**Background**

A brand that sells household appliances online wants a slim robot vacuum cleaner. Its customers live in flats with hard floors and short carpet, and want the dust under beds and sofas gone without moving them. Each machine travels by parcel, and a fault that the customer can't put right comes back as a return.

**Goals**

- At most 85 mm high, 350 mm across the body and 2.5 kg.
- 1.5 hours of cleaning on a charge; recharged within 5 hours.
- Suction of 1,000 Pa, and room for 300 ml of dust, held back by a fine filter. Emptied without tools.
- Drives at 0.2 m/s or more, and sweeps right up to a skirting that it follows.
- Turns back at walls, furniture and stairs, in daylight too, and stops its wheels when lifted.
- The customer can change the filter, the brushes and the battery with at most a cross-head screwdriver.
- Survives a 0.8 m drop in its carton, whose padding holds the shock to 20 g.

**Constraints**

- 100,000 a year, at a works cost of €45 for a shop price of €130.
- It charges on the brand's present dock: 19 V, 0.6 A, from two sprung contacts 68 mm apart that press up on the underside near the nose. The dock sends an infrared beacon.
- The brand's clip-on mop plate needs two slots of 12 x 4 mm in the underside, 121.4 mm apart and 71 mm behind the machine's centre.
- The maker is an injection moulder with an assembly line. Its moulds may have slides, but no lifters or collapsing cores. Assembly is by hand, and all screws must take a cross-head driver.

**Design reasoning**

**What 85 mm leaves**

Height decides most of this machine. I take 10 mm under the floor, which leaves room for the inlet and the brush hubs that hang below it. The tallest stack is the bin's: 2.5 mm floor, 4 mm of ribs and gap, 2.5 mm well floor, 51.7 mm of bin and cover, and a 3 mm lid. With 0.3 mm of air, that makes 74 mm.

Load cases:

- 2.0 kg plus 0.1 kg of dust, or 20.6 N. Carpet drag at a fifth of that is about 4 N.
- A stalled wheel.
- A knock at full speed.
- 20 g in the carton.

**Choices that height and price settle**

| Question | Taken | Set aside |
|---|---|---|
| Pick-up | open slot, 74 x 15 mm, and two side brushes | A driven roller would fit in 350 mm, but adds a motor, gears and bearings to the cost, and hair to clear. It would do better on carpet. |
| Fan | axis upright | Lying down, its casing needs 74 mm; an 85 mm machine has 66 mm between floor and deck. |
| Wheel motor | ahead of the tyre, on the arm's pivot | Above the tyre: 60 + 24.4 = 84.4 mm, before any deck. |
| Finding the way | bumper and infrared | A 20 mm laser turret on this body makes 94 mm, and costs more. |
| Cells | triangular bundle, 37 mm of length | Side by side they take 56 mm. |

From nose to tail come caster, battery, slot, bin and fan. The main board lies over the battery, and the wheels stand beside the bin.

**Dirt from the skirting to the bin**

The brush hubs stand 97.5 mm from the centreline and their tufts reach 72 mm. That is 169.5 mm out, against a body half-width of 156 mm, so they touch a skirting up to 13 mm away. Inward they just cross the slot's ends.

Behind the slot a rubber lip skims the floor. The duct narrows to 11 x 74 mm, where 5 l/s rise at about 6 m/s to carry grit. A rubber flap keeps the dust in when the bin is out.

The 58 mm impeller turns at 13,500 rpm at 10.8 V, so its rim runs at 41 m/s. Half of 1.2 x 41² is 1,000 Pa; losses are still to be measured. They come off that figure, so the fan motor needs a faster winding and a higher power rating, both to be set from the measured losses. The pack has cells of 3.0 Ah to feed it: 1.5 h on a new pack leave it 32.4 / 1.5 - 16 = 5.6 W more, against 2.7 W with 2.6 Ah in the same size. As power rises with the cube of speed, 15.6 W instead of 10 W make up losses of about a quarter. The blower floats in three rubber grommets.

The bin holds about 390 ml: 454 ml inside its walls, less 26 for the filter and 35 for the handle's well. It lifts out from above, past soft sponge gasket faces.

**Wheels that drop 21 mm**

Each wheel sits on a trailing arm 50.3 mm long, whose pivot is level with the axle. The motor's sleeve is the inner pivot, so the motor turns in place and its leads hardly flex.

| Drive | Need | Have |
|---|---|---|
| Wheels, 64:1 | about 4 N of push in all | 2 x 0.14 N m / 0.030 m = 9.3 N |
| Side brush, 31:1 | to bend its tufts | 0.03 N m, or 0.4 N at the tips |
| Fan, direct | 1,000 Pa | 0.005 N m rated, 10 W motor; too slow once losses come off |

The motor bridge limits a stall to 0.45 N m. On the last gear's 10.5 mm pitch radius that is 43 N, or about 36 MPa at the tooth root (5.7 mm face, module 0.7, form factor 0.3). Acetal yields at about 60 MPa, so it carries that in a stall, and the rated torque gives only 11 MPa; the nylon pinion that drives it sees a similar stress, which is still to be tested with damp nylon.

A 5.5 N spring pushes the wheel out: 5.5 x 28.4 / 50.3 = 3.1 N at the tyre. At full drop about 1.9 N is left. The arm should stay on its upper stop up to an estimated 5 N of thrust, against 4.7 N at rated torque. That is too close for an estimate: the load on the wheels must be weighed, and the spring softened if it falls short. A stalled push, at up to 15 N per wheel, can rear the body. A lift switch then cuts the drive first, and counts as "lifted" only if it stays closed.

**Feeling walls and seeing stairs**

The bumper moves 3.5 mm and floats 1.8 mm to each side. It pushes two sprung paddles, whose flags leave light gates after 1.3 mm. At 0.26 m/s the machine carries 0.07 J and the springs take about 0.012 J; tabs on the chassis stop the rest.

Three infrared boards look out through a dark window, and also hear the dock. Three drop sensors look down. The front one is 36 mm ahead of the caster's roller, or 0.14 s at full speed; with the caster swung forward, 20 mm or 0.08 s. The braking distance has to be worked out against that. Their light is pulsed and the dark reading subtracted; a dazzled sensor reads "no floor".

**Pieces, materials and processes**

At 100,000 a year moulds pay for nearly every plastic piece.

| Pieces | Material | Process, and what it asks |
|---|---|---|
| Chassis, shell, bumper, covers, ducts, gear arm halves, impeller | ABS, tough enough for parcels | moulded; 2.5 mm walls on the large pieces, 1.6 mm on most small ones, draft |
| Lid, trim ring | ABS | moulded, painted |
| Bin, its cover and catches | polycarbonate, smoked | moulded, with slides for the bin's openings |
| Gears | acetal against nylon in every mesh | moulded |
| Caster, paddles, brush cases | acetal, which slides well | moulded |
| Tyres | TPE | moulded over the hub, on six keys |
| Wheel axles, brush shafts, caster stem | C10C steel, zinc plated | cold headed; cheaper than turning at this volume |
| Charge pads | brass, nickel plated | stamped |
| Gaskets, bumper window | foam, polycarbonate film | die cut |
| Springs | spring steel | coiled |

Without lifters, the mould reaches the caster fork's snap barbs through windows in its roof, whose edges lean 3.2 degrees so that the halves shut cleanly.

The main bought parts are the motors, battery pack, switches, sintered bushes, pins, magnets, clips and 67 tapping screws.

**Plugs, and slack for the battery**

Each kind of lead has a plug of its own series or number of ways. The leads to fan and main switch lie in notches of the floor ribs, under the bin well. The battery lead has 100 mm of slack in its bay, so the pack comes right out before it is unplugged.

**Building it and opening it**

1. Pads, main switch, inlet, caster and drop sensors go into the chassis.
2. Brush drives and wheel arms follow as finished units. The arm springs go on after the wheel covers.
3. Blower and main board are screwed in and the leads plugged.
4. The top shell, with bin, lid and ring, is screwed on from below.
5. Bumper, battery and brushes come last.

The customer pulls the brushes and filter by hand, and reaches the battery through two screws. For repair, the bumper's six screws come out first, then the shell's eight.

**Check against the brief**

| Target | Verdict |
|---|---|
| 85 mm high, 350 mm across | met: 74 and 312 mm |
| 2.5 kg | met by estimate: 2.0 kg |
| 1.5 h | met on a new pack with the present fan motor: 32.4 Wh / 16 W = 2.0 h; lost once it has aged by a quarter. To be tested with the faster one: the more it draws, the sooner ageing loses it, and over 5.6 W more it is lost from new |
| Recharge in 5 h | to be tested: 3.0 Ah / 0.77 A = 3.9 h, plus the taper |
| 1,000 Pa | missed by the sum, which has nothing over for losses; to be tested with the faster fan motor |
| 300 ml | met by volume; suction with a full bin to be tested, as is the tightness of the pleated HEPA filter |
| 0.2 m/s | met: 83 rpm on 60 mm tyres, 0.26 m/s |
| Skirting | reach met: the tufts pass the body by 13 mm; following a wall that closely is to be tested |
| Walls, stairs, daylight, lifting | to be tested |
| Emptying, customer's repairs | met: bin, filter and brushes come out by hand, the battery after two cross-head screws |
| Carton drop | to be tested |
| Dock, mop plate | met: 18 mm pads 67.6 mm apart; slots as given. Homing on the beacon is to be tested |
| Moulds, hand assembly | met: slides only, cross-recess screws |
| €45 | not costed, which must be done before release; served by the missing roller and turret, headed shafts and tapping screws |

Weak spots that stay open:

- Carpet pick-up is modest without a roller. It must be measured on short carpet and put to the buyer; if it won't do, a roller must go in.
- Nothing looks down at the tail, so it may reverse only over floor that it has just crossed. The controller must hold to that, and be tried at a stair.
- The brush hubs hang 3.4 mm above the floor, and the inlet 6.4 mm, which limits the sills that it can climb. If the hubs catch on the edge of a short carpet, they must be raised.
- At the two ends of the blower's intake, little of the foam below is backed, so it may leak there; the chassis wall under it must be widened.

The main switch is underneath, out of reach when a brush has caught someone's hair or sleeve. A second press of the start button on top therefore makes the controller stop wheels, brushes and fan, which stay off until the next press.

The gravest weak spot: the fan is too slow once losses come off. The model that follows doesn't have the faster motor yet, and it must be in before the machine is released.

design.py (build123d, millimetres) builds the pieces and their assembly, and ends with product, the parts list, where each made piece names the folder of its shop programs. Its other words: bodies: what moves as one, the first standing still; joins: how the copies of a body hold; joints: a tree, each at 0 in the pose drawn; stops: copies that meet at the end of a range; couples: gears, screws, belts and cables; followers: pushed along until they touch; rolls: how it runs on the floor; springs: their two ends; cables: drawn only; order: each copy with the way it comes from, and how far; show: about six seconds of the product at work; along: threaded on before the wire is fixed; bends: pressed aside as the other moves; limbs: a latch, tab or flap that bends as part of its piece; yearly: how many are made in a year; spec: the ratings, loads, sizes and flows of such a product; drives: what moves each axis; tools: tool points with their payload. Part 1 of 4:

FILE: design.py
"""Slim robot vacuum cleaner, 312 x 74: direct suction, two side brushes, two sprung drive wheels and a caster.

The nose points to -y and the robot's left to +x. Bearings round the rim count from the nose toward +x.
"""

import functools
from math import acos, asin, atan2, cos, degrees, dist, hypot, pi, radians, sin, sqrt, tan

from build123d import *


SIDES = (1, -1)  # left, right
WALL = 2.5  # chassis and shell
THIN = 1.6  # small mouldings
DRAFT = 1.0
RIB, RIB_DRAFT = 1.5, 0.6
WALL_FILLET, THIN_FILLET, RIB_FILLET = 1.0, 0.8, 0.5  # inside corners of the chassis and of small mouldings, and the roots of low ribs
SHUT_LEAN = 3.2  # the edges of openings in which the mould's halves shut on each other
PILOT_29, CLEAR_29, BOSS_29 = 2.3, 3.3, 6.4  # ST2.9 tapping screws
PILOT_22, CLEAR_22, BOSS_22 = 1.7, 2.6, 5.0  # ST2.2 tapping screws
BUSH_PRESS, KNURL_PRESS = 0.05, 0.01  # holes are this much under size for bushes, and for knurled pins and shafts

# Body
HEIGHT = 74
UNDER = 10  # floor clearance
FLOOR = UNDER + WALL
ROOT = 11  # ribs and posts rise from inside the floor
SEAM = 17  # between chassis and shell
DECK = 70
CEILING = DECK - WALL
SHELL_R = 153
FLAT_R = 130  # the underside is flat to here
NOSE_R, NOSE_TOP = 141, 22  # the chassis behind the bumper
SPLIT_Y, SPLIT_RAKE = 12.5, 14  # the shell's wall begins here; the gap to the bumper runs inward and forward at this angle
TOWERS = [(61.5, -102.3), (132.5, 15.6), (63, 125.3)]  # shell screws
TOWER_D, TOWER_BORE, TOWER_TOP, TOWER_SEAT = 11, 7.4, 52, 2
WELL_SCREW, WELL_SCREW_SEAT, WELL_FOOT = (44.5, -12.4), 12, 13.4
STRIP_RECESS = (81, -15.5, -4)
LABEL_RECESS = (49.2, -3.3, 45.2)
MOP_SLOT = (58.7, 62.7, 65, 77)
BULGE_Y, BULGE_D, BULGE_Z = 106, 80, 8
PAD_AT, PAD_SIDE, PAD_T, PAD_TAB, PAD_TAB_Y = (33.8, -110.3), 18, 0.5, 4, 8.7
PAD_BLADE, PAD_BLADE_TOP = 2.8, 20  # a third tab takes the lead's 2.8 x 0.5 quick-connect receptacle
ROCKER_AT, ROCKER_TURN, ROCKER_Z = (-104, 63.3), -34, 13.5
ROCKER_CUT = (19.2, 13)  # cut-out of a 21 x 15 rocker switch
GRILLE_Z, GRILLE_PITCH, GRILLE_SLOTS, GRILLE_H = 23.7, 7.2, 5, 3.9
GRILLE_SPANS = [(24, 66), (70.5, 112)]
FLOOR_RIBS_X, FLOOR_RIBS_Y = (16, 34, 52), (-2, 12, 26, 40)
TAIL_RIBS, TAIL_RIB_FROM, DECK_RIBS = (136, 144, 153), 112, (112, 124, 136, 146, 164)  # bearings
NOSE_WALLS, NOSE_WALL_TOP = [(11, 30), (46, 64), (82, 93)], 46  # bearings between the sensors
BAFFLE, BAFFLE_TOP = ((64, 80), (103, 88)), 56  # leads the exhaust to the grilles
BLANK_W, BLANK_Z, BLANK_H, BLANK_HOOK_X = 35, 36.4, 20, 13
HOOK_T, HOOK_W, HOOK_SLOT, HOOK_LEG, HOOK_BARB, HOOK_LAND = 1, 6, 1.4, 3.4, 0.45, 0.4  # the blank plate's hooks are folded back in a U, which springs

# Bumper
BUMPER_Y, BUMPER_R, BUMPER_END, BUMPER_FOOT = -3, 155.4, 10.3, 16.5
BUMPER_TRAVEL, BUMPER_FLOAT = 3.5, 1.8  # aft, and to each side
BUMPER_LEDGE = 68
BUMPER_SCREW_R, BUMPER_SCREWS, BUMPER_BOSS_TOP = 151.6, (14.4, 58.6, 90.7), 24.5
WINDOW_R, WINDOW_T, WINDOW_Z, WINDOW_H, WINDOW_SPAN = 154.2, 0.8, 30, 20, 86
RUB_R, RUB_T, RUB_Z, RUB_H = 154.7, 1.5, 19, 6.5
STRIP_R, STRIP_T = 145.5, 2
STRIP_PEG, STRIP_PEG_D = (147.1, -9), 3
BUMPER_GATE_R, BUMPER_GATE, GATE_RELIEF = 153.6, (3.4, 1.3), 0.7  # the gate mark on the bumper's foot lies in a pocket of the strip
PADDLE_AT, PADDLE_Z, PADDLE_T = (68, -113), 57.3, 3
PADDLE_BEARING, PADDLE_NOSE_R, PADDLE_TAIL_Y = 44, 149.2, -114.6  # its nose feels a knock from ahead and from the side alike
PADDLE_SPRING_X, PADDLE_SPRING_Y = 86, (-104, -84)
PADDLE_STOP_X, PADDLE_PLAY, PADDLE_SWING = 42, 0.15, 6  # the tail rests on a rib of the shell when the bumper is off or stands aside
GATE_X, GATE_Y, FLAG_LEAD = 30, -107, 1  # a flag reaches this far past the beam, and clears it after 1.3 mm of knock from ahead or aside

# Sensors
POD_R, POD_L, POD_W, POD_Z, PODS = 141.2, 33.5, 9, 12, (0, 73, -73)
POD_EYES, POD_SCREW = (-1.2, 7.2), -10.5
POD_WINDOW, POD_TOE = (7.2, 5), 0.8  # a window for each eye; their apertures are offset, so that the two beams cross at the floor
DROP_BOARD_R, DROP_BOARD = 142.8, (30, 8.4)
EYES, EYE_R, EYE_Z, EYE_BOARD = (0, 38, -38), 133, 37, (28, 15)
EYE_SCREW, EYE_PEG = (0, 3.6), (-11.5, -1)
BOARD_T, BOARD_Z = 1.6, 52
BOARD_SCREWS = [(56, -57), (14, -100)]
BOARD_X, BOARD_NOSE_X, BOARD_Y, BOARD_STEP_Y = 63, 54.5, (-114, -51), -95
BUTTON_Y, BUTTON_D, BUTTON_FLANGE, TACT_H = -100, 18, (0.7, 1.9), 9.5
BUTTON_TRAVEL, BUTTON_PLAY = 0.25, 0.4  # the switch's stroke, and the button's freedom above it

# Battery
HATCH_X, HATCH_Y, HATCH_T, HATCH_SCREW = 55.4, (-95.2, -50.8), 1.8, (45.5, -86.5)
HATCH_SEAT, HATCH_BOSS = 12.4, 14
HATCH_TONGUE, TONGUE_TOP = (44, 50), FLOOR + 1.5
CELL_D, PACK_L, PACK_X, PACK_Y = 18.8, 69, 1.5, -69.7  # sleeved 18650 cells
PACK_SOCKET = (-PACK_L / 2 - 2.9, 4.2, 4.8)  # the mouth of its JST XH socket, which faces the hatch
BAY_X, BAY_HALF, BAY_TOP = 40, 19.1, 48.2
CHIMNEY, CHIMNEY_TOP = (-50, -79, -60), 40  # the pack's plug passes down it, and the lead's slack lies in it
LEAD_X, LEAD_GAP = 81, 2.4  # the leads to fan and rocker are pushed into notches of the floor ribs here, below the bin well
LEAD_FORKS = [(74, -28, -45), (72.5, 51, 25)]  # place and turn of the forks at both ends of that run

# Air path
SLOT_X, SLOT_Y, SURROUND_X, SURROUND_SCREW = 37, (-46, -31), 51, (44.5, -39.5)
SURROUND_Y, SURROUND_Z = (HATCH_Y[1] + 0.4, SLOT_Y[1] + 3), (6.4, 8.2)  # its ridge and its face stand at these heights
LIP_T, LIP_SEAT, LIP_X, LIP_EDGE = 1.2, 1, 38, 0.2  # the lip's flange is squeezed into its seat under the chassis; its edge skims the floor
DUCT_TOP, DUCT_EAR, INLET_X, INLET_Z = 45, 15, 34, (27, 40)
THROAT_Y, THROAT_Z, THROAT_R = -37, 23, 6  # the duct narrows to 11 x 74, where 5 l/s rise at 6 m/s and carry grit
GASKET_T, GASKET_FIT, GASKET_W = 3, 2.25, 3
FLAP_ROOT, FLAP_LIFT = 8, 60
BIN_Y, BIN_Z = 16.5, 19
BIN_X, BIN_HALF, BIN_CORNER, BIN_BAND, BIN_RIM, BIN_WALL = 73, 39, 13, 44.3, 47.1, 2
WELL_STEPS = [(88, 45, 20, DECK, 66.5), (82, 43, 17, 66.5, 49), (75, 41.3, 14, 49, BIN_Z)]  # half sizes, corner, top, bottom
WELL_GUIDE, GUIDE_W, GUIDE_RAMP = (65, 15), 2.2, (43, 62)  # ribs whose ramps lead the bin to the middle
KEY_X, KEY_Y, KEY_H = 50, -34.5, 12  # a rib in the well enters a groove in the bin's front; turned round, the bin stands on it
COVER_TOP, COVER_SKIRT, COVER_T, COVER_LIP = 50.9, 46.5, 2.2, 48
HANDLE_Y, HANDLE_Z, HANDLE_X, HANDLE_REACH, HANDLE_BAR, HANDLE_T = 8, 45.2, 55, 36, 9, 5.6
CATCH_AT, CATCH_W, CATCH_OPEN = (76.6, 37), 12.6, 35
CATCH_BEAD, SEAL_GROOVE, FILTER_SEAL = 0.35, 0.65, 2.2
CATCH_FLANK = (-0.2, 0.5)  # from the catch's pin: the bead rises at 27 degrees here, so that a fingertip cams the hook over it
FILTER_W, FILTER_H, FILTER_Z, FILTER_RIM, FILTER_DEEP, PLEATS = 112, 40, 23, 2.2, 10, 32
FILTER_TAB, TAB_LEAN, BROW_X = (17, 14.5, 4), 1.9, 22  # half widths and height of the tab, which leans off the wall under a brow of the cover
FAN_Y, FAN_Z, PLENUM_TOP = 109, 21, 20
IMPELLER_D, IMPELLER_H, IMPELLER_EYE, IMPELLER_Z, BLADES, BLADE_H = 58, 9.2, 26, 25, 9, 7
VOLUTE_R, VOLUTE_STEP, VOLUTE_TOP, VOLUTE_MOUTH = 35.5, 2, 36.2, 28
FAN_EARS = [(55.5, 92.5), (-55.5, 92.5), (-44, 124.5)]
GROMMET_HOLE, GROMMET_D, GROMMET_PANEL, GROMMET_FLANGE, GROMMET_SQUEEZE = 8, 12, 1.5, 1.8, 0.25  # the blower floats in three of them
FAN_SHAFT = 10.5  # the impeller's blind bore stops on the shaft's end
DIRECTOR = 0.3  # ridges on the blades and the hinge arms, drawn as they stand before the ultrasonic horn melts their crests
FAN_LID_SCREWS = [(43.5, 107), (-34, 87.5), (-25, 137.5)]

# Lid
RING_R, RING_T, LID_T = 132, 2.5, 3
LID_Y, LID_R, LID_FRONT_Y, LID_FRONT_R, LID_GAP = 9, 112, -68, 190, 0.4
NOTCH_R, NOTCH_DEEP, NOTCH_BLEND = 41, 7, 14
SKIRT_RELIEF, LID_RIB_X = (145, 158), 72  # bearings about the lid's centre
DISH_X, DISH_Y, DISH_DEEP = 17, (106.5, 120.6), 4.5  # lets a fingertip under the lid's notch
HINGE_X, HINGE_Y, HINGE_Z, HINGE_W, HINGE_R, LID_OPEN = 27, -78, 68.6, 9, (14.1, 18.2), 92
DECK_RECESS, HINGE_RECESS_Y, RECESS_FLOOR = (-63, -42, -53, -42), (-67, -56), 68.9
HINGE_FOOT = 24  # how far the arms reach under the lid
RING_SCREWS, RING_FOOT = [(0, 126.5), *[(side * x, y) for x, y in ((100, -72), (103, 68), (HINGE_X - 12.5, -71), (HINGE_X + 12.5, -71)) for side in SIDES]], 66.2
MAGNET_Y, MAGNET_SKIN = 98, 1  # the lower magnet lies under the deck: 2 N

# Caster
CASTER_Y, CASTER_WELL_D, CASTER_ROOF, CASTER_TRAIL = -113.5, 45, 30, 8
FORK_R, FORK_TOP, FORK_NECK, STEM_TOP = 20.5, 27.8, 34, 44
ROLLER_D, ROLLER_W, ROLLER_PIN = 25, 21, (3, 32)
JAW_X, JAW_Z, JAW_BARB = (11, 13), (9.4, 18), 0.35  # the roller and its pin snap out for cleaning

# Wheels and their gear arms. A stage is module, pinion teeth, wheel teeth.
TYRE_D, TYRE_W, TYRE_X, TREAD_BLOCKS, RIM_D = 60, 16, 89, 30, 50
OPENING_X, OPENING_Y, ARM_OPENING_Y = (86.5, 109, 125), (-21, 45.5), (-19, 27.6)
ARM_X, PIVOT_Y, PIVOT_Z, WHEEL_DROP = 106, -35, 30, 21  # the pivot lies level with the axle, so that thrust lifts the body little
ARM_HALF, ARM_RIM, ARM_CURVE, SLEEVE_L, STUB_D = 14, 12.7, 42, 22, 8
WHEEL_STAGES = [(0.5, 12, 36), (0.5, 12, 36), (0.6, 13, 37), (0.7, 12, 30)]
GEAR_SHIFT, GEAR_FROM, GEAR_TO = 0.35, 2.2, 12.1
GEAR_PLANES = [(2.2, 4.7), (5.1, 8.1), (8.5, 11.8)]
PIN_SEATS, BUSH_SEAT, BUSH_BOSS = (0, 0.4, 0.4), -2.9, -4  # the gear pins and the inner bush are pressed home to these floors; the first pin's is the motor's face
PINION_GAP, PINION_L, MOTOR_SHAFT = 2, 5, 6  # a pinion's blind bore stops on the shaft's end
HORN_R, FINGER_R, HORN_LEAN, EAR_D, POST_D = 29, 27, 12, 5.6, 4
WHEEL_BAY = (84.5, 127, -51.8, 50.4)
WHEEL_COVER_EARS, WHEEL_COVER_BOSS, COVER_EAR_T = [(80, -54.5), (131.3, -6)], (82, 52.4), 3.2
ANCHOR_AT, ANCHOR_TOP, LIFT_SWITCH_X = (113, 26), 62, 95
AXLE_D, AXLE_TIP_D, AXLE_FLATS, AXLE_GROOVE, AXLE_LEAD = 4.92, 2.92, 3.45, (2.2, 2.95), 0.6
MOTOR_SCREW_R, MOTOR_SEAT = 8.5, 1.3  # face threads of the motors, M2.5, and the wall under the screws' heads

# Side brushes
BRUSH_AT, BRUSH_TURNS = (97.5, -71), (177, -7)
DISH_R, HUB_WELL_R, HUB_WELL_TOP = 35, 18.5, 16.5
HUB_D, HUB_Z, HUB_FLOOR, HUB_TOP, HUB_LUG_R, HUB_BELT, SQUARE = 30, 3.4, 5.6, 13.5, 17.5, 10.9, 4.2
TUFT_D, TUFT_FROM, TUFT_Z, TUFT_REACH, TUFT_DROOP, TUFT_SPREAD = 4.2, 11.5, 8.2, 72, 10, 6.5
BRUSH_SHAFT_D, SQUARE_CORNER = 5.92, 0.3  # runs as headed and plated in a bush of 6
SQUARE_TOP, SNAP_GROOVE, SNAP_D, FINGER_Y, FINGER_W = 10, (11.6, 13.1), 5, 3.05, 2.1  # the hub snaps into a groove of its shaft
BRUSH_STAGES = [(0.5, 12, 60), (0.5, 10, 62)]
BRUSH_CASE_Z, BRUSH_CASE_H, BRUSH_CASE_R, BRUSH_CASE_TURN, BRUSH_EAR, BRUSH_NOSE = 19, 12, 18, 25, 21.8, 13.4


def polar(r, angle, about=(0, 0)):
    return about[0] + r * cos(radians(angle)), about[1] + r * sin(radians(angle))


def centres(stage):
    return stage[0] * (stage[1] + stage[2]) / 2


def mirrored(*places):
    return [(side * x, y) for x, y in places for side in SIDES]


def on_rim(bearing, r):
    """A frame on the rim: x along it, y toward the middle."""
    return Rot(0, 0, bearing) * Pos(0, -r)


def spot(frame, x, y):
    return tuple((frame * Pos(x, y)).position)[:2]


# The five shafts of a gear arm lie on one arc; the arm's x runs aft from the pivot, its y upward.
AXLE_Z = TYRE_D / 2
ARM_STEPS = [degrees(2 * asin(centres(stage) / 2 / ARM_CURVE)) for stage in WHEEL_STAGES]
ARM_L = 2 * ARM_CURVE * sin(radians(sum(ARM_STEPS) / 2))
ARM_SLOPE = degrees(asin((PIVOT_Z - AXLE_Z) / ARM_L))
ARM_SWING = degrees(asin((PIVOT_Z - AXLE_Z + WHEEL_DROP) / ARM_L)) - ARM_SLOPE
ARM_START = 90 - ARM_SLOPE + sum(ARM_STEPS) / 2
ARM_CENTRE = polar(-ARM_CURVE, ARM_START)
SHAFTS = [polar(ARM_CURVE, ARM_START - sum(ARM_STEPS[:k]), ARM_CENTRE) for k in range(5)]
AXLE_Y = PIVOT_Y + SHAFTS[4][0]
HORN, FINGER = polar(HORN_R, 90 + HORN_LEAN), polar(FINGER_R, 90 + HORN_LEAN)
BELLY_EAR = polar(ARM_CURVE - ARM_HALF - 1.2, ARM_START - 16, ARM_CENTRE)
ARM_EARS = [polar(ARM_HALF + 2.2, 90 + HORN_LEAN), BELLY_EAR, *[polar(ARM_HALF + 1.2, turn, SHAFTS[4]) for turn in (65, 275)]]
MOTOR_TURN = degrees(atan2(SHAFTS[1][1], SHAFTS[1][0])) + 90
SHELF = PIVOT_Z + ARM_CENTRE[1] + ARM_CURVE + ARM_HALF  # the arm's back stops against the wheel cover here
DROP_STOP = polar(hypot(*BELLY_EAR), degrees(atan2(BELLY_EAR[1], BELLY_EAR[0])) - ARM_SWING, (PIVOT_Y, PIVOT_Z))
LIFT_SWITCH_Y = PIVOT_Y + FINGER_R * sin(radians(ARM_SWING - HORN_LEAN)) + 2 + 6.1
LIFT_PEG, LIFT_SCREW = ((LIFT_SWITCH_X + side * 3.25, LIFT_SWITCH_Y) for side in SIDES)  # the switch's holes are 6.5 apart
IDLER_X = centres(BRUSH_STAGES[0])
BRUSH_EARS = [(-BRUSH_EAR, 0), (IDLER_X + BRUSH_EAR, 0)]
BRUSH_CASES = [Pos(side * BRUSH_AT[0], BRUSH_AT[1]) * Rot(0, 0, 90 + side * (90 + BRUSH_CASE_TURN)) for side in SIDES]
BRUSH_POSTS = [spot(case, *ear) for case in BRUSH_CASES for ear in BRUSH_EARS]
BUMPER_BOSSES = mirrored(*[polar(BUMPER_SCREW_R, bearing - 90) for bearing in BUMPER_SCREWS])
POD_FRAMES = [on_rim(bearing, POD_R) for bearing in PODS]
DROP_FRAMES = [on_rim(bearing, DROP_BOARD_R) for bearing in PODS]
EYE_FRAMES = [on_rim(bearing, EYE_R) for bearing in EYES]
FAN_POST, FAN_POST_TOP = FAN_Z - GROMMET_FLANGE + GROMMET_SQUEEZE, FAN_Z + GROMMET_PANEL + GROMMET_FLANGE - GROMMET_SQUEEZE
PAD_FRAMES = [Pos(*at) * Rot(0, 0, 90 - 90 * side) for side, at in zip(SIDES, mirrored(PAD_AT))]
ROCKER_FRAME = Pos(*ROCKER_AT) * Rot(0, 0, ROCKER_TURN)
BIN_FRAME = Pos(0, BIN_Y, BIN_Z)


def bin_wall(side, z):
    """A plane in the bin's rear (1) or front (-1) face at height z, in the bin's frame: y upward, z outward."""
    lean = radians(DRAFT)
    return Plane((0, side * (BIN_HALF - (BIN_BAND - z) * tan(lean)), z), x_dir=(-side, 0, 0), z_dir=(0, side * cos(lean), -sin(lean)))


INLET_H = INLET_Z[1] - INLET_Z[0]
INLET_FACE = bin_wall(-1, sum(INLET_Z) / 2 - BIN_Z)
FILTER_FACE = bin_wall(1, FILTER_Z)
DUCT_FACE = Plane(BIN_FRAME * INLET_FACE.offset(GASKET_FIT).location)
INTAKE_FACE = Plane(BIN_FRAME * FILTER_FACE.offset(THIN + GASKET_FIT).location)


# Outlines

def rect(x0, x1, y0, y1, r=0):
    with BuildSketch() as outline:
        with Locations(((x0 + x1) / 2, (y0 + y1) / 2)):
            if r:
                RectangleRounded(abs(x1 - x0), abs(y1 - y0), r)
            else:
                Rectangle(abs(x1 - x0), abs(y1 - y0))
    return outline.sketch


def centred(w, h, r=0):
    return rect(-w / 2, w / 2, -h / 2, h / 2, r)


def discs(d, *places):
    with BuildSketch() as outline:
        with Locations(*(places or [(0, 0)])):
            Circle(d / 2)
    return outline.sketch


def figure(*points, r=0):
    """A closed outline through points, its corners rounded by r. A point in a list is the middle of an arc."""
    path = [*points, points[0]]
    edges = [Edge.make_three_point_arc(path[k - 1], tuple(point), path[k + 1]) if isinstance(point, list) else Edge.make_line(point, path[k + 1])
             for k, point in enumerate(points) if not isinstance(path[k + 1], list)]
    with BuildSketch() as outline:
        add(Face(Wire(edges)))
        if r:
            fillet(outline.vertices(), r)
    return outline.sketch


def link(a, b, w):
    """A bar with round ends from a to b."""
    with BuildSketch() as outline:
        with Locations(Location(((a[0] + b[0]) / 2, (a[1] + b[1]) / 2), degrees(atan2(b[1] - a[1], b[0] - a[0])))):
            SlotCenterToCenter(dist(a, b), w)
    return outline.sketch


def hexagon(across):
    return figure(*[polar(across / sqrt(3), 60 * k) for k in range(6)])


def octagon(x, y, corner, grow=0):
    x, y, corner = x + grow, y + grow, corner + grow * (2 - sqrt(2))
    return figure((x, corner - y), (x, y - corner), (x - corner, y), (corner - x, y), (-x, y - corner), (-x, corner - y), (corner - x, -y), (x - corner, -y), r=5 + grow)


def sector(r0, r1, a0, a1):
    """Part of a ring between two bearings."""
    a0, a1 = a0 - 90, a1 - 90
    return figure(polar(r0, a0), polar(r1, a0), list(polar(r1, (a0 + a1) / 2)), polar(r1, a1), polar(r0, a1), list(polar(r0, (a0 + a1) / 2)))


def arch(d):
    """The upper half of a bore about the arms' pivot, seen along it; its flanks lean open."""
    r, y, at = d / 2, PIVOT_Y, (PIVOT_Y, PIVOT_Z)
    mouth = r / cos(radians(SHUT_LEAN)) + tan(radians(SHUT_LEAN))
    return figure((y + mouth, PIVOT_Z - 1), polar(r, SHUT_LEAN, at), list(polar(r, 90, at)), polar(r, 180 - SHUT_LEAN, at), (y - mouth, PIVOT_Z - 1))


def pair(outline):
    return [outline, outline.mirror(Plane.YZ)]


def each(frames, outline):
    return [frame * outline for frame in frames]


def teeth(module, count, shift):
    """Involute spur gear, 20 degrees, thinned by a tenth of the module, with a tooth on +x."""
    pressure, pitch = radians(20), module * count / 2
    base, root, tip = pitch * cos(pressure), pitch + module * (shift - 1.25), pitch + module * (shift + 0.95)

    def half(r):
        roll = acos(min(base / r, 1))
        return degrees(module * (pi / 2 + 2 * shift * tan(pressure) - 0.1) / (2 * pitch) + tan(pressure) - pressure - tan(roll) + roll)

    points, foot = [], max(base, root)
    waist = (foot + tip) / 2
    for k in range(count):
        at = 360 * k / count
        up, down = ([polar(foot, at + way * half(foot)), list(polar(waist, at + way * half(waist))), polar(tip, at + way * half(tip))] for way in (-1, 1))
        below = [[polar(root, at + way * half(foot))] * (root < base) for way in (-1, 1)]
        points += below[0] + up + down[::-1] + below[1]
    return figure(*points)


# Features

def prism(outlines, z0, z1, draft=0, on=Plane.XY):
    """Solids from z0 to z1 above a plane, which narrow by the draft from z0 on."""
    solids = []
    for outline in outlines if isinstance(outlines, list) else [outlines]:
        for face in outline.faces():
            face, rise = face if face.normal_at().Z > 0 else -face, Vector(0, 0, abs(z1 - z0))
            solid = Solid.extrude_taper(face, rise, draft) if draft else Solid.extrude(face, rise)
            solids.append(on.offset(z0).location * (solid if (solid.center().Z > 0) == (z1 > z0) else solid.mirror(Plane.XY)))
    return solids


def turned(profile):
    """A solid of revolution about z, from a profile in radius and height."""
    return Solid.revolve(Plane.XZ * profile.face(), 360, Axis.Z)


def level(shape, z):
    """The edges of a shape that lie at height z."""
    return shape.edges().filter_by(lambda edge: all(abs((edge @ t).Z - z) < 1e-4 for t in (0, 0.4, 1)))


def roots(shape, z):
    """The edges along which walls and posts stand on a floor at height z."""
    floor = max((face for face in shape.faces().filter_by(Plane.XY) if abs(face.center().Z - z) < 1e-4), key=lambda face: face.bounding_box().diagonal)
    return [edge for edge in level(shape, z) if edge not in floor.outer_wire().edges()]


def rounded(solid, z, r):
    """A solid with its edges at height z rounded."""
    return solid.fillet(r, level(solid, z))


def footed(solids, z, r, way=1):
    """Walls or posts with a fillet all round the foot, as they stand up (1) or down (-1) from a floor at height z."""
    floor = prism(centred(400, 400), z, z - way * 50)[0]
    whole = floor.fuse(*solids).solid()
    return (whole.fillet(r, roots(whole, z)) - floor).solids()


def planted(solids, ground):
    """Sloping ground with walls or posts on it, filleted all round their feet."""
    whole = ground.fuse(*solids).solid()
    return whole.fillet(WALL_FILLET, new_edges(ground, *solids, combined=whole))


def pad(outlines, z0, z1, draft=0, on=Plane.XY):
    add(prism(outlines, z0, z1, draft, on))


def pocket(outlines, z0, z1, draft=0, on=Plane.XY):
    add(prism(outlines, z0, z1, draft, on), mode=Mode.SUBTRACT)


def lead_in(d, places, z, way, size=0.5):
    """A chamfer on the mouths of holes that go up (1) or down (-1) from z."""
    pocket(discs(d + 2 * size, *places), z, z + way * size, 45)


def spin(profile, mode=Mode.ADD):
    revolve(Plane.XZ * profile, Axis.Z, mode=mode)


def hollow_x(side):
    """The y-z plane, seen so that heights above it run toward that side."""
    return Plane((0, 0, 0), x_dir=(0, side, 0), z_dir=(side, 0, 0))


def beyond(y, way, at=SHELL_R):
    """All that lies behind (1) or ahead of (-1) the raked ends that meet the rim at y."""
    edge = [(x, y + (x - at) * tan(radians(SPLIT_RAKE))) for x in (120, 170)] + [(170, way * 170)]
    return figure(*edge, *[(-x, y) for x, y in edge[::-1]])


def behind(y):
    """The room behind those ends, with draft."""
    return prism(beyond(y, 1), SEAM, HEIGHT, RIB_DRAFT)[0]


AHEAD = beyond(SPLIT_Y, -1)
AFT = Plane((0, 0, 0), x_dir=(-1, 0, 0), z_dir=(0, 1, 0))  # seen from behind: y upward, z aft


# Chassis

def plenum_outline(grow, r=0):
    """The room under the fan, from the filter to the bulge."""
    x, front, back = 54.5 + grow, 61 - grow, 72 + grow / 2
    return figure((-x, front), (x, front), (x, back), polar(38 + grow, -5, (0, BULGE_Y)), [0, BULGE_Y + 38 + grow], polar(38 + grow, 185, (0, BULGE_Y)), (-x, back), r=r)


def battery_bay(grow):
    half, top = BAY_HALF + grow, BAY_TOP + grow
    section = figure(*[(PACK_Y + y, z) for y, z in [(-half, 5), (half, 5), (half - 0.3, 27 + grow / 4), (7 + grow / 2, top), (-7 - grow / 2, top), (0.3 - half, 27 + grow / 4)]])
    bay = (prism(section, -50, 50, on=Plane.YZ)[0] & prism(rect(-BAY_X - grow, BAY_X + grow, -110, -30), ROOT if grow else 5, 60, DRAFT)[0]).solid()
    return bay.fillet(WALL_FILLET + grow, bay.edges().filter_by(lambda edge: edge.center().Z > 12))


def hatch_outline(grow):
    return rect(-HATCH_X - grow, HATCH_X + grow, HATCH_Y[0] - grow, HATCH_Y[1] + grow, 4 + grow)


def slot_outline(grow):
    return rect(-SLOT_X - grow, SLOT_X + grow, SLOT_Y[0] - grow, SLOT_Y[1] + grow, 5 + grow)


def surround_outline(inset):
    (front, back), x = SURROUND_Y, 41 - inset / 2
    tip = (SURROUND_X - 1.4 * inset, (front + back) / 2)
    return figure((-x, front + inset), (x, front + inset), tip, (x, back - inset), (-x, back - inset), (-tip[0], tip[1]), r=1.2 - min(inset, 0))


def lip_flange(grow):
    """Behind the slot, with an eye round each of the surround's bosses."""
    return (surround_outline(-LIP_T - grow) & rect(-60, 60, SURROUND_SCREW[1] + 1.5 - grow, 0)) + discs(8.4 + 2 * grow, *mirrored(SURROUND_SCREW))


PAN_RISE = [(SHELL_R - 4.6, 16.2), (138.2, 15.3), (FLAT_R - 0.4, FLOOR)]  # the inside of the rim's two slopes
DISH_BACK = [(DISH_R + 1, FLOOR), (23, 16.6), (HUB_WELL_R + 2.1, 16.9)]
FOOT_SUNK = 0.1  # fillets on these slopes run out under their faces


def pan_floor():
    """A section through the floor and the rim's slopes."""
    return figure((0, 0), (PAN_RISE[0][0], 0), *PAN_RISE, (0, FLOOR))


def rim_tower(at, foot):
    """A screw tower that stands across both of the rim's slopes."""
    (r0, z0), (r1, z1) = PAN_RISE[1:]
    with BuildSketch() as slopes:
        add(figure((110, 0), (PAN_RISE[0][0], 0), *PAN_RISE[:2], (110, z0 + (110 - r0) * (z1 - z0) / (r1 - r0))))
        fillet(slopes.vertices().sort_by_distance((r0, z0))[0], 25)
    ground = Pos(hypot(*at), 0, -FOOT_SUNK) * Rot(0, 0, 180) * prism(slopes.sketch, -20, 20, on=Plane.XZ)[0]
    tower = planted(prism(discs(TOWER_D), foot, TOWER_TOP, RIB_DRAFT), ground) & prism(discs(TOWER_D + 3), foot, TOWER_TOP + 1)[0]
    return Pos(*at) * Rot(0, 0, degrees(atan2(-at[1], -at[0]))) * tower.solid()


def bay_walls(wider=0):
    """The left wheel bay's walls."""
    x0, x1, (y0, y1) = WHEEL_BAY[0] - wider, WHEEL_BAY[1] + wider, WHEEL_BAY[2:]
    with BuildPart() as walls:
        pad(rect(x0, x1, y0, y1, 3), PIVOT_Z, PIVOT_Z - 1)
        pad(rect(x0 - 0.25, x1 + 0.25, y0 - 0.25, y1 + 0.25, 3.25), ROOT, PIVOT_Z - 0.5, RIB_DRAFT)
        pocket(rect(x0 + THIN, x1 - THIN, y0 + THIN, y1 - THIN, 1.4), PIVOT_Z, ROOT, RIB_DRAFT)
    return walls.solid()


def dish_fillets():
    """Where the left bay's front wall climbs the back of the brush's dish."""
    (r0, z0), (r1, z1) = DISH_BACK[:2]
    cone = turned(figure((0, 0), (200, 0), (200, z0), (r0, z0), (10, z0 + (10 - r0) * (z1 - z0) / (r1 - r0)), (0, z0 + (10 - r0) * (z1 - z0) / (r1 - r0))))
    ring = Pos(*BRUSH_AT) * (discs(2 * (r0 - 2)) - discs(2 * r1)) & rect(BRUSH_AT[0], WHEEL_BAY[1] - 6, BRUSH_AT[1], 0)
    return (planted([bay_walls(30)], Pos(*BRUSH_AT, -FOOT_SUNK) * Rot(0, 0, -90) * cone) & prism(ring, ROOT, NOSE_TOP)[0]).solid()


def chassis_pan():
    slope = [(0, UNDER), (FLAT_R, UNDER), (139, 13.2)]
    inside = [*PAN_RISE[1:], (0, FLOOR)]
    nose = figure(*slope, (NOSE_R, SEAM), (NOSE_R - 0.1, NOSE_TOP), (NOSE_R - 1.9, NOSE_TOP), (NOSE_R - 2, SEAM), *inside)
    tail = figure(*slope, (151.6, 14.2), [152.55, 14.7], (SHELL_R - 0.05, 15.6), (SHELL_R, SEAM), (SHELL_R - 4.2, SEAM), PAN_RISE[0], *inside)
    with BuildPart() as pan:
        add(turned(nose) & prism(AHEAD, 0, 30)[0])
        add(turned(tail) - prism(AHEAD, 0, 30)[0])
        pad([end & beyond(SPLIT_Y + WALL, -1) - AHEAD for end in pair(rect(NOSE_R - 2.6, SHELL_R - 4, 0, 30))], 15, SEAM)
        pad(sector(SHELL_R - 4.1, SHELL_R - WALL - 0.2, 97, 263), SEAM, SEAM + 2.5)  # centres the shell
    return pan.part


def floor_ribs():
    """A grid under the bin well, rounded where its ribs cross."""
    along = [rect(x - RIB / 2, x + RIB / 2, FLOOR_RIBS_Y[0], 60) for x in FLOOR_RIBS_X]
    inner, outer = LEAD_X - LEAD_GAP / 2, LEAD_X + LEAD_GAP / 2
    across = [rect(-inner, inner, y - RIB / 2, y + RIB / 2) for y in FLOOR_RIBS_Y]
    ends = [rect(outer, WHEEL_BAY[0] + 0.5, y - RIB / 2, y + RIB / 2) for y in FLOOR_RIBS_Y]
    forks = [Pos(x, y) * Rot(0, 0, turn) * rect(side * LEAD_GAP / 2, side * (LEAD_GAP / 2 + RIB), -2, 2) for x, y, turn in LEAD_FORKS for side in SIDES]
    with BuildPart() as grid:
        pad(across + [rib for one in along + ends + forks for rib in pair(one)], ROOT, BIN_Z - WALL - 0.3, RIB_DRAFT)
        upright = grid.edges().filter_by(lambda edge: abs((edge % 0).Z) > 0.9)
        fillet(upright.filter_by(lambda edge: abs(edge.center().X) < FLOOR_RIBS_X[-1] + RIB and FLOOR_RIBS_Y[0] < edge.center().Y < FLOOR_RIBS_Y[-1] + RIB), THIN_FILLET)
    return grid.solids()


def make_chassis():
    brushes, towers, caster = mirrored(BRUSH_AT), mirrored(*TOWERS), (0, CASTER_Y)
    (x0, x1, y0, y1), ledge = WHEEL_BAY, UNDER + HATCH_T + WALL
    with BuildPart() as chassis:
        # What stands on the floor
        pad(discs(2 * SHELL_R), ROOT, FLOOR)
        pad(plenum_outline(2, 2), ROOT, PLENUM_TOP, DRAFT)
        pocket(plenum_outline(0, 2), PLENUM_TOP, FLOOR, DRAFT)
        add(rounded(prism(discs(CASTER_WELL_D + 2 * WALL, caster), ROOT, CASTER_ROOF + WALL, DRAFT)[0], CASTER_ROOF + WALL, WALL + WALL_FILLET))
        pad(discs(TOWER_D, *mirrored(TOWERS[0])), ROOT, TOWER_TOP, RIB_DRAFT)
        fillet(roots(chassis, FLOOR), WALL_FILLET)
        add(planted([*pair(bay_walls()), *prism(pair(link(*BAFFLE, 2.4)), ROOT, BAFFLE_TOP, RIB_DRAFT)], Rot(0, 0, -90) * turned(pan_floor())))
        add(footed(prism(discs(TOWER_D, *mirrored(WHEEL_COVER_BOSS)), ROOT, PIVOT_Z, RIB_DRAFT), FLOOR, WALL_FILLET))
        dish_back = turned(figure((0, ROOT), (DISH_R + 2, ROOT), *DISH_BACK, (HUB_WELL_R + 1.9, HUB_WELL_TOP + 2), (0, HUB_WELL_TOP + 2)))
        add([Pos(*at) * dish_back for at in brushes])
        add(pair(dish_fillets()))
        dish_tops = prism(discs(2 * (HUB_WELL_R + 1.9), *brushes), HUB_WELL_TOP + 2, HUB_WELL_TOP + 2 + WALL_FILLET)
        between = prism(discs(2 * (NOSE_R - 1.97)), HUB_WELL_TOP + 2, NOSE_TOP)[0] - prism(pair(rect(x0 - 0.25, x1 + 0.25, y0 - 0.25, y1 + 0.25, 3.25)), ROOT, PIVOT_Z, RIB_DRAFT)
        add([cove for top in dish_tops for cove in (top - rounded(between.solid(), HUB_WELL_TOP + 2, WALL_FILLET)).solids()])
        pad(hatch_outline(WALL), ROOT, ledge)
        add(battery_bay(1.8))
        add(footed([battery_bay(1.8)], ledge, WALL_FILLET)[0] & prism(rect(-50, 50, -100, HATCH_Y[1]), ledge, 20)[0])
        pad(rect(CHIMNEY[0] - 2.6, 1 - BAY_X, CHIMNEY[1] - 2.6, CHIMNEY[2] + 2.6, 5), ROOT, CHIMNEY_TOP, DRAFT)
        add(footed(prism(discs(14, caster), CASTER_ROOF, FORK_NECK + 2.2, DRAFT), CASTER_ROOF + WALL, WALL_FILLET))
        add(footed(prism(discs(8.5, caster), FORK_NECK, STEM_TOP, DRAFT), FORK_NECK + 2.2, WALL_FILLET))
        pad(ROCKER_FRAME * centred(30, 23.5, 3), ROOT, ROCKER_Z + 1.8, DRAFT)
        add([rim_tower(at, ROOT) for at in mirrored(TOWERS[1])])
        pad([web for (x, y), half in ((TOWERS[1], 3.9), (WHEEL_COVER_EARS[1], 2)) for web in pair(rect(x1 - 1, x, y - half, y + half))], ROOT, PIVOT_Z, RIB_DRAFT)
        pad(discs(13, *mirrored(HATCH_SCREW)), ROOT, HATCH_BOSS + 1.8, DRAFT)
        pad(pair(rect(BAY_X + 0.5, HATCH_SCREW[0], HATCH_SCREW[1] - 1.5, HATCH_SCREW[1] + 1.5)), ROOT, 24.5, RIB_DRAFT)  # tie the hatch's posts to the bay
        fan_post = footed(prism(discs(BOSS_22 + 0.2), ROOT, FAN_POST_TOP, RIB_DRAFT) + prism(centred(10, RIB) + centred(RIB, 10), ROOT, FAN_POST, RIB_DRAFT), FLOOR, RIB_FILLET)[0]
        add([Pos(*at) * fan_post for at in FAN_EARS])
        pad(discs(10, *mirrored(WELL_SCREW)), ROOT, WELL_FOOT)
        posts = [(mirrored(HATCH_SCREW), ROOT, 25), (mirrored(*WHEEL_COVER_EARS), ROOT, PIVOT_Z), (BRUSH_POSTS, ROOT, BRUSH_CASE_Z + BRUSH_CASE_H - THIN),
                 (mirrored(BOARD_SCREWS[0]), ROOT, BOARD_Z), (mirrored(BOARD_SCREWS[1]), CASTER_ROOF + 1, BOARD_Z)]
        add([solid for places, foot, top in posts for solid in prism(discs(BOSS_29, *places), foot, top, RIB_DRAFT)])
        tail_rib = footed(prism(rect(-RIB / 2, RIB / 2, -NOSE_R, -TAIL_RIB_FROM), ROOT, PLENUM_TOP - 1.5, RIB_DRAFT), FLOOR, RIB_FILLET)[0]
        add([Rot(0, 0, side * bearing) * tail_rib for bearing in TAIL_RIBS for side in SIDES])
        eye_screws, eye_pegs = ([spot(frame, *at) for frame in EYE_FRAMES] for at in (EYE_SCREW, EYE_PEG))
        pad(discs(BOSS_22 + 0.3, *eye_screws), ROOT, EYE_Z, RIB_DRAFT)
        pad(discs(4, *eye_pegs), ROOT, EYE_Z, RIB_DRAFT)
        pad(discs(1.8, *eye_pegs), EYE_Z, EYE_Z + 2.4)
        spin(figure((0, ROOT), (FLAT_R - 0.2, ROOT), (138.6, 14.2), (NOSE_R - 1, SEAM), (NOSE_R - 1, 60), (0, 60)), Mode.INTERSECT)
        add(chassis_pan())
        add([rim_tower(at, ROOT + 3) for at in mirrored(TOWERS[2])])
        fence = turned(figure((NOSE_R - 1.9, NOSE_TOP), (NOSE_R - 0.1, NOSE_TOP), (NOSE_R - 0.35, NOSE_WALL_TOP), (NOSE_R - 1.65, NOSE_WALL_TOP)))
        wedges = [wedge for span in NOSE_WALLS for wedge in pair(figure((0, 0), *[polar(160, bearing - 90) for bearing in span]))]
        add([fence & wedge for wedge in prism(wedges, NOSE_TOP - 1, NOSE_WALL_TOP + 1, DRAFT)])
        pad(plenum_outline(2) & rect(-30, 30, 125, 160), 15, PLENUM_TOP)
        pad(pair(rect(ARM_X + 2, ARM_X + 12, DROP_STOP[0] - 2, DROP_STOP[0] + 2)), ROOT, DROP_STOP[1] - EAR_D / 2, DRAFT)  # the arms drop onto these

        # Fan bulge
        add(Pos(0, BULGE_Y) * turned(figure((0, BULGE_Z), (BULGE_D / 2 - 1.8, BULGE_Z), [BULGE_D / 2 - 0.7, BULGE_Z + 0.45], (BULGE_D / 2 - 0.2, BULGE_Z + 1.6), (BULGE_D / 2 + 0.3, 15.2), (0, 15.2))) - prism(rect(-50, 50, 50, 128), FLOOR, 20)[0])
        add(rounded(prism(discs(75.4, (0, BULGE_Y)), PLENUM_TOP + 1, BULGE_Z + WALL, DRAFT)[0], BULGE_Z + WALL, WALL_FILLET), mode=Mode.SUBTRACT)

        # Drop sensor pods, and the tabs that the bumper's strip rides under. The side tabs centre its pegs; the front tabs take its knocks.
        pods = each(POD_FRAMES, centred(POD_L, POD_W, 2.5))
        pad(pods, SEAM, POD_Z, DRAFT)
        pad(pods, SEAM, NOSE_TOP, DRAFT)
        pad(rect(-POD_L / 2 + 0.6, POD_L / 2 - 0.6, -138, -128), 14, POD_Z - 0.6)
        ahead, deep = BUMPER_Y + STRIP_PEG[1] - STRIP_PEG_D / 2, STRIP_PEG[0] - STRIP_PEG_D / 2 - BUMPER_FLOAT - 0.15
        behind, flank = ahead + STRIP_PEG_D + BUMPER_TRAVEL + 0.5, BUMPER_FLOAT + 0.8
        side_tab = figure((139.6, -19.5), (148.6, -19.5), (148.6, ahead), (deep + flank, ahead), (deep, ahead + flank), (deep, behind), (147.2, behind), (147.2, SPLIT_Y - 2), (139.6, SPLIT_Y - 4))
        front_tab = sector(NOSE_R - 1, BUMPER_R, 27, 33) & discs(2 * (BUMPER_R - WALL - 0.05), (0, BUMPER_Y + BUMPER_TRAVEL))
        pad(pair(side_tab) + pair(front_tab), SEAM, SEAM + WALL)
        nose_foot = footed([turned(figure((0, SEAM), (NOSE_R, SEAM), (NOSE_R - 0.1, NOSE_TOP), (0, NOSE_TOP)))], SEAM + WALL, WALL_FILLET)[0]
        add([nose_foot & tab for tab in prism(pair(side_tab & AHEAD) + pair(front_tab), SEAM + WALL, NOSE_TOP - 1)])
        pocket([frame * Pos(x, 0) * centred(*POD_WINDOW, 1.2) for frame in POD_FRAMES for x in POD_EYES], POD_Z - 1, POD_Z + WINDOW_T)
        eyes = [spot(frame, x + way * POD_TOE, 0) for frame in POD_FRAMES for x, way in zip(POD_EYES, SIDES)]
        pocket([frame * rect(x - 3.4, x + 3.4, -3, 2.7, 1) for frame in POD_FRAMES for x in POD_EYES], NOSE_TOP + 1, POD_Z + 2.2, DRAFT)
        pocket(discs(3.6, *eyes), POD_Z, POD_Z + 3)
        pocket(each(POD_FRAMES, rect(11.9, 15.2, -3, 2.7, 1)), NOSE_TOP + 1, POD_Z + 2.2, DRAFT)
        pocket(each(POD_FRAMES, rect(12, 14.2, -5, -1)), NOSE_TOP + 1, NOSE_TOP - 1.6)  # clears the socket's pins

        # Hollows of the underside
        dish = turned(figure((0, 5), (DISH_R, 5), (DISH_R, UNDER), [29, 13.1], (22, 14.5), (HUB_WELL_R, 14.6), (HUB_WELL_R - 0.1, HUB_WELL_TOP), (0, HUB_WELL_TOP)))
        add([Pos(*at) * dish for at in brushes], mode=Mode.SUBTRACT)
        pocket(discs(BRUSH_NOSE + 0.4, *brushes), HUB_WELL_TOP, 20)
        add(rounded(prism(discs(CASTER_WELL_D + 0.1, caster), 7, CASTER_ROOF, DRAFT)[0], CASTER_ROOF, WALL_FILLET), mode=Mode.SUBTRACT)
        pocket(discs(10, caster), CASTER_ROOF, FORK_NECK, DRAFT)
        pocket(discs(4.15, caster), FORK_NECK, STEM_TOP)
        lead_in(4.15, [caster], FORK_NECK, 1)
        pocket(hatch_outline(0.2), 8, UNDER + HATCH_T)
        add(battery_bay(0), mode=Mode.SUBTRACT)
        stops = [rect(PACK_X + side * (PACK_L / 2 + 0.2), side * (BAY_X + 0.6), CHIMNEY[1] - 2.4, CHIMNEY[1] - 0.6) for side in SIDES]  # locate the pack
        add([rib & battery_bay(0.9) for rib in prism(stops, CHIMNEY_TOP + 3, SEAM, RIB_DRAFT)])
        pocket(rect(CHIMNEY[0], 2 - BAY_X, *CHIMNEY[1:], WALL_FILLET + 0.3), UNDER, CHIMNEY_TOP - 2, RIB_DRAFT)
        pocket(rect(CHIMNEY[0] + 0.4, -BAY_X - 2, CHIMNEY[1] + 0.4, CHIMNEY[2] - 0.4, WALL_FILLET), CHIMNEY_TOP - 3, CHIMNEY_TOP + 1)
        pocket(discs(9.6, *mirrored(HATCH_SCREW)), UNDER, HATCH_BOSS)
        pocket(pair(rect(HATCH_TONGUE[0] - 0.6, HATCH_TONGUE[1] + 0.6, HATCH_Y[1] - 6, HATCH_Y[1] + 0.2)), UNDER, 15)
        pocket(pair(rect(HATCH_TONGUE[0] - 0.6, HATCH_TONGUE[1] + 0.6, HATCH_Y[1], HATCH_Y[1] + 4)), FLOOR, 15)
        pocket(slot_outline(1.5), 8, 13)
        pocket(lip_flange(0.15), 8, UNDER + LIP_SEAT)
        pocket(discs(BOSS_22 + 0.5, *mirrored(SURROUND_SCREW)), 8, 13)
        (inner, step, outer), (front, back), (arm_front, arm_back) = OPENING_X, OPENING_Y, ARM_OPENING_Y
        pocket(pair(figure((inner, front), (step - 2, front), (step - 2, arm_front), (outer, arm_front), (outer, arm_back), (step, arm_back), (step, back), (inner, back), r=0.8)), 8, FLOOR + WALL_FILLET)
        pocket(ROCKER_FRAME * centred(26, 19.5, 1.2), 8, ROCKER_Z, DRAFT)
        pocket(ROCKER_FRAME * centred(*ROCKER_CUT), ROCKER_Z, 17)
        pocket(pair(rect(*MOP_SLOT, 0.6)), 8, 13)
        pocket(each(PAD_FRAMES, centred(PAD_SIDE + 1, PAD_SIDE + 1, 2.5)), 8, UNDER + 0.3)
        pocket([frame * Rot(0, 0, turn) * Pos(PAD_TAB_Y, 0) * centred(1.3, wide + 0.3) for frame in PAD_FRAMES for turn, wide in ((90, PAD_TAB), (-90, PAD_TAB), (0, PAD_BLADE))], 8, 13)
        wing = (discs(2 * FLAT_R - 5) & figure((30, 83), (43.5, 83), [56, 94.5], (64.5, 111), (30, 130))) - discs(BULGE_D + 6, (0, BULGE_Y))
        label = rect(-LABEL_RECESS[0], *LABEL_RECESS, 1.5)
        pocket([rect(-STRIP_RECESS[0], *STRIP_RECESS, 0.6), *pair(wing)], 8, UNDER + 0.5)
        pocket(label, 8, UNDER + 0.7)
        pocket(discs(18, (0, sum(LABEL_RECESS[1:]) / 2)), 8, UNDER + 1.1)

        # Cradles of the gear arms, and the screw holes
        for side in SIDES:
            pocket(discs(2 * ARM_HALF + 0.1, (side * PIVOT_Y, PIVOT_Z)), x0 - 1, x0 + 3, on=hollow_x(side))
            pocket(discs(STUB_D + 0.3, (side * PIVOT_Y, PIVOT_Z)), x1 - 3, x1 + 1, on=hollow_x(side))
        pocket(discs(TOWER_BORE, *towers), 8, TOWER_TOP - TOWER_SEAT, RIB_DRAFT)
        pocket(discs(TOWER_BORE, *mirrored(WHEEL_COVER_BOSS)), 8, PIVOT_Z - TOWER_SEAT, RIB_DRAFT)
        pocket(discs(6.2, *mirrored(WELL_SCREW)), 8, WELL_SCREW_SEAT)
        pocket(discs(CLEAR_29, *towers, *mirrored(WHEEL_COVER_BOSS, WELL_SCREW)), 8, TOWER_TOP + 1)
        pocket(discs(PILOT_29, *mirrored(HATCH_SCREW)), 13, 23.5, RIB_DRAFT)
        add([solid for places, foot, top in posts[1:] for solid in prism(discs(PILOT_29, *places), top, max(top - 18, foot + 4.5), RIB_DRAFT)], mode=Mode.SUBTRACT)
        pocket(discs(PILOT_22, *FAN_EARS), FAN_POST_TOP, FAN_POST_TOP - 9, RIB_DRAFT)
        pocket(discs(PILOT_22, *eye_screws[1:]), EYE_Z, EYE_Z - 12, RIB_DRAFT)
        pocket(discs(PILOT_22, eye_screws[0]), EYE_Z, CASTER_ROOF + 1)
        pocket(discs(PILOT_22, *[spot(frame, POD_SCREW, 0) for frame in POD_FRAMES]), NOSE_TOP, POD_Z + 2)

        # Ribs under the bin well
        add(footed(floor_ribs(), FLOOR, RIB_FILLET))
    return chassis.part


def make_battery_hatch():
    top, back = UNDER + HATCH_T, HATCH_Y[1]
    with BuildPart() as hatch:
        pad(hatch_outline(0) - discs(CASTER_WELL_D + 0.2, (0, CASTER_Y)), UNDER, top)
        pad(discs(9.2, *mirrored(HATCH_SCREW)), top, HATCH_BOSS)
        pocket(discs(6.2, *mirrored(HATCH_SCREW)), UNDER, HATCH_SEAT)
        pocket(discs(CLEAR_29, *mirrored(HATCH_SCREW)), UNDER, HATCH_BOSS)
        pad(pair(rect(*HATCH_TONGUE, back - 1.8, back)), top, TONGUE_TOP)  # tongues that hook over the floor
        pad(pair(rect(*HATCH_TONGUE, back, back + 2.6)), FLOOR + 0.1, TONGUE_TOP)
    return hatch.part

def make_inlet_surround():
    ridge, face = SURROUND_Z
    with BuildPart() as surround:
        pad(surround_outline(0), UNDER, ridge, DRAFT)
        pocket(surround_outline(1.5), ridge, face, 20)
        pad(rect(-SLOT_X - 3, SLOT_X + 3, SLOT_Y[0] - 1.6, SLOT_Y[1] + 1.9, 7), face, face - 0.9)  # the mouth's rim
        pad(slot_outline(1.3), UNDER, FLOOR)
        pad(discs(BOSS_22, *mirrored(SURROUND_SCREW)), UNDER, DUCT_EAR, DRAFT)
        pocket(slot_outline(0), 6, FLOOR + 1, RIB_DRAFT)
        pocket(discs(PILOT_22, *mirrored(SURROUND_SCREW)), DUCT_EAR, face + 1)
    return surround.part


def make_inlet_lip():
    """The blade shuts off the air from behind and holds the dirt under the slot; its wings rise over the side brushes' bristles."""
    top = UNDER + LIP_T
    edge = [(LIP_X, LIP_EDGE), (LIP_X + 3, 4.5), (SURROUND_X + 3, 6), (SURROUND_X + 3, top)]
    with BuildPart() as lip:
        pad(lip_flange(0) - surround_outline(0), UNDER, 0, RIB_DRAFT)
        add(prism(figure(*edge, *[(-x, z) for x, z in edge[::-1]]), -60, 0, on=AFT), mode=Mode.INTERSECT)
        pad(lip_flange(0) - slot_outline(1.4) - discs(BOSS_22 + 0.1, *mirrored(SURROUND_SCREW)), UNDER, top)
    return lip.part


def duct_section(grow):
    """Side view of the inlet duct, which turns the air from the slot toward the bin."""
    front, throat, top, bend = SLOT_Y[0] - grow, THROAT_Y - grow, DUCT_TOP - 1.8 + grow, 9
    centre = (THROAT_Y + 0.2 + bend, DUCT_TOP - 1.8 - bend)
    with BuildSketch() as section:
        add(figure((front, FLOOR), (-20, FLOOR), (-20, top), (centre[0], top), list(polar(bend + grow, 135, centre)), (throat + 0.2, centre[1]),
                   (throat, THROAT_Z + 0.4 * grow), (front, FLOOR + 1 + 0.4 * grow)))
        fillet(section.vertices().sort_by_distance((throat, THROAT_Z))[0], THROAT_R - grow)
    return section.sketch


def duct_sides(shape):
    """The edges that run up the duct's two sides."""
    return shape.edges().filter_by(lambda edge: abs(edge.center().X) > INLET_X and edge.center().Z > FLOOR + 0.1)


def duct_room():
    walls = prism(rect(-SLOT_X - 0.5, SLOT_X + 0.5, -60, 0), FLOOR, 50, DRAFT)[0]
    room = ((prism(duct_section(0), -50, 50, on=Plane.YZ)[0] & walls) - prism(centred(120, 120), 1.8, -20, on=DUCT_FACE)[0]).solid()
    return room.fillet(THIN_FILLET, [*duct_sides(room), level(room, DUCT_TOP - 1.8).sort_by(Axis.Y)[-1]])


def make_inlet_duct():
    with BuildPart() as duct:
        pad(duct_section(1.8), -50, 50, on=Plane.YZ)
        add(prism(rect(-SLOT_X - 2.3, SLOT_X + 2.3, -60, 0), FLOOR, 50, DRAFT), mode=Mode.INTERSECT)
        pocket(centred(120, 120), 0, -20, on=DUCT_FACE)
        fillet(duct_sides(duct).sort_by(Axis.Y)[:-2], 1.8 + THIN_FILLET)  # the gasket's face stays square
        add(duct_room(), mode=Mode.SUBTRACT)
        pocket(centred(2 * INLET_X, INLET_H, 4), 3, -1, on=DUCT_FACE)
        x, y = SURROUND_SCREW
        pad(pair(rect(SLOT_X + 1.3, x + 4.4, y - 4.4, y + 4.4, 1)), FLOOR, DUCT_EAR + THIN, DRAFT)
        pocket(discs(BOSS_22 + 0.4, *mirrored(SURROUND_SCREW)), FLOOR, DUCT_EAR)
        pocket(discs(CLEAR_22, *mirrored(SURROUND_SCREW)), FLOOR, 20)
    return duct.part


def make_inlet_gasket():
    with BuildPart() as gasket:
        pad(centred(2 * (INLET_X + GASKET_W), INLET_H + 2 * GASKET_W, 4 + GASKET_W), 0, GASKET_T)
        pocket(centred(2 * INLET_X, INLET_H, 4), 0, GASKET_T)
    return gasket.part


PAD_RISE, PAD_FOLD = FLOOR - UNDER - 0.3, 2.5  # the tabs pass through the floor and are folded over inside
PAD_TAB_TOP = PAD_RISE - PAD_T + 1.5 * PAD_T * pi / 2 + PAD_FOLD  # before they are folded


def make_charge_pad(folded=True):
    t, y = PAD_T, PAD_TAB_Y
    low, high = (y - 1.5 * t, t), (y + 1.5 * t, PAD_RISE - t)  # the centres of its bends
    root = [polar(t, 0, low), list(polar(t, -45, low)), polar(t, -90, low), polar(2 * t, -90, low), list(polar(2 * t, -45, low)), polar(2 * t, 0, low)]
    if folded:
        x = high[0] + PAD_FOLD
        tip = [polar(t, 180, high), list(polar(t, 135, high)), polar(t, 90, high), (x, PAD_RISE), (x, PAD_RISE + t), polar(2 * t, 90, high), list(polar(2 * t, 135, high)), polar(2 * t, 180, high)]
    else:
        tip = [(y + t / 2, PAD_TAB_TOP), (y - t / 2, PAD_TAB_TOP)]
    with BuildPart() as plate:
        reliefs = [Rot(0, 0, turn) * rect(low[0], PAD_SIDE, -wide / 2 - t, wide / 2 + t) for turn, wide in ((90, PAD_TAB), (-90, PAD_TAB), (0, PAD_BLADE))]
        pad(centred(PAD_SIDE, PAD_SIDE, 2) - reliefs, -t, 0)
        pad(pair(figure(*root, *tip)), -PAD_TAB / 2, PAD_TAB / 2, on=Plane.YZ)
        blade = PAD_BLADE_TOP - UNDER - 0.3
        pad(figure(*root, (y + t / 2, blade), (y - t / 2, blade)), -PAD_BLADE / 2, PAD_BLADE / 2, on=Plane.XZ)
    return plate.part


def make_drop_sensor_window():
    with BuildPart() as window:
        pad(centred(POD_WINDOW[0] - 0.3, POD_WINDOW[1] - 0.3, 1.1), 0, WINDOW_T)
    return window.part


# Top shell, ring and lid

def well_room(grow=0):
    return [solid for x, y, corner, top, bottom in WELL_STEPS for solid in prism(Pos(0, BIN_Y) * octagon(x, y, corner, grow), min(top, DECK - grow / 2), bottom - grow, DRAFT)]


def well_ports():
    """The well's openings toward the inlet duct and the fan."""
    return [*prism(rect(-42.2, 42.2, -35, BIN_Y - 39.3), SEAM - 1, WELL_STEPS[1][4] - WALL, SHUT_LEAN),
            *prism(rect(-61.6, 61.6, BIN_Y + 39.1, 70), SEAM - 1, WELL_STEPS[0][4] - WALL, SHUT_LEAN)]


def peg_windows():
    """The mould reaches the spring pegs' tops through the deck."""
    x, y, top = PADDLE_SPRING_X, PADDLE_SPRING_Y[1], PADDLE_Z + PADDLE_T / 2 + 1.2
    grow = (DECK - top) * tan(radians(SHUT_LEAN)) + 0.2
    windows = prism(pair(rect(x - 2 - grow, x + 2 + grow, y - 3.5 - grow, y + 3)), DECK, top, SHUT_LEAN)
    return [(window & prism(rect(-100, 100, -100, y), top - 1, DECK + 1)[0]).solid() for window in windows]


def shell_room():
    """The inside of the shell's wall."""
    return figure((0, SEAM), (SHELL_R - WALL, SEAM), (SHELL_R - WALL - 0.8, 62.5), (0, 62.5))


def grille_slots():
    slots = []
    for x0, x1 in GRILLE_SPANS:
        rows = [rect(x0, x1, z - GRILLE_H / 2, z + GRILLE_H / 2, GRILLE_H / 2 - 0.35) for z in (GRILLE_Z + GRILLE_PITCH * k for k in range(GRILLE_SLOTS))]
        slots += prism([slot for row in rows for slot in pair(row)], sqrt(SHELL_R**2 - x0**2) + 0.2, sqrt((SHELL_R - WALL - 1) ** 2 - x1**2), RIB_DRAFT * 0.85, AFT)
    return slots
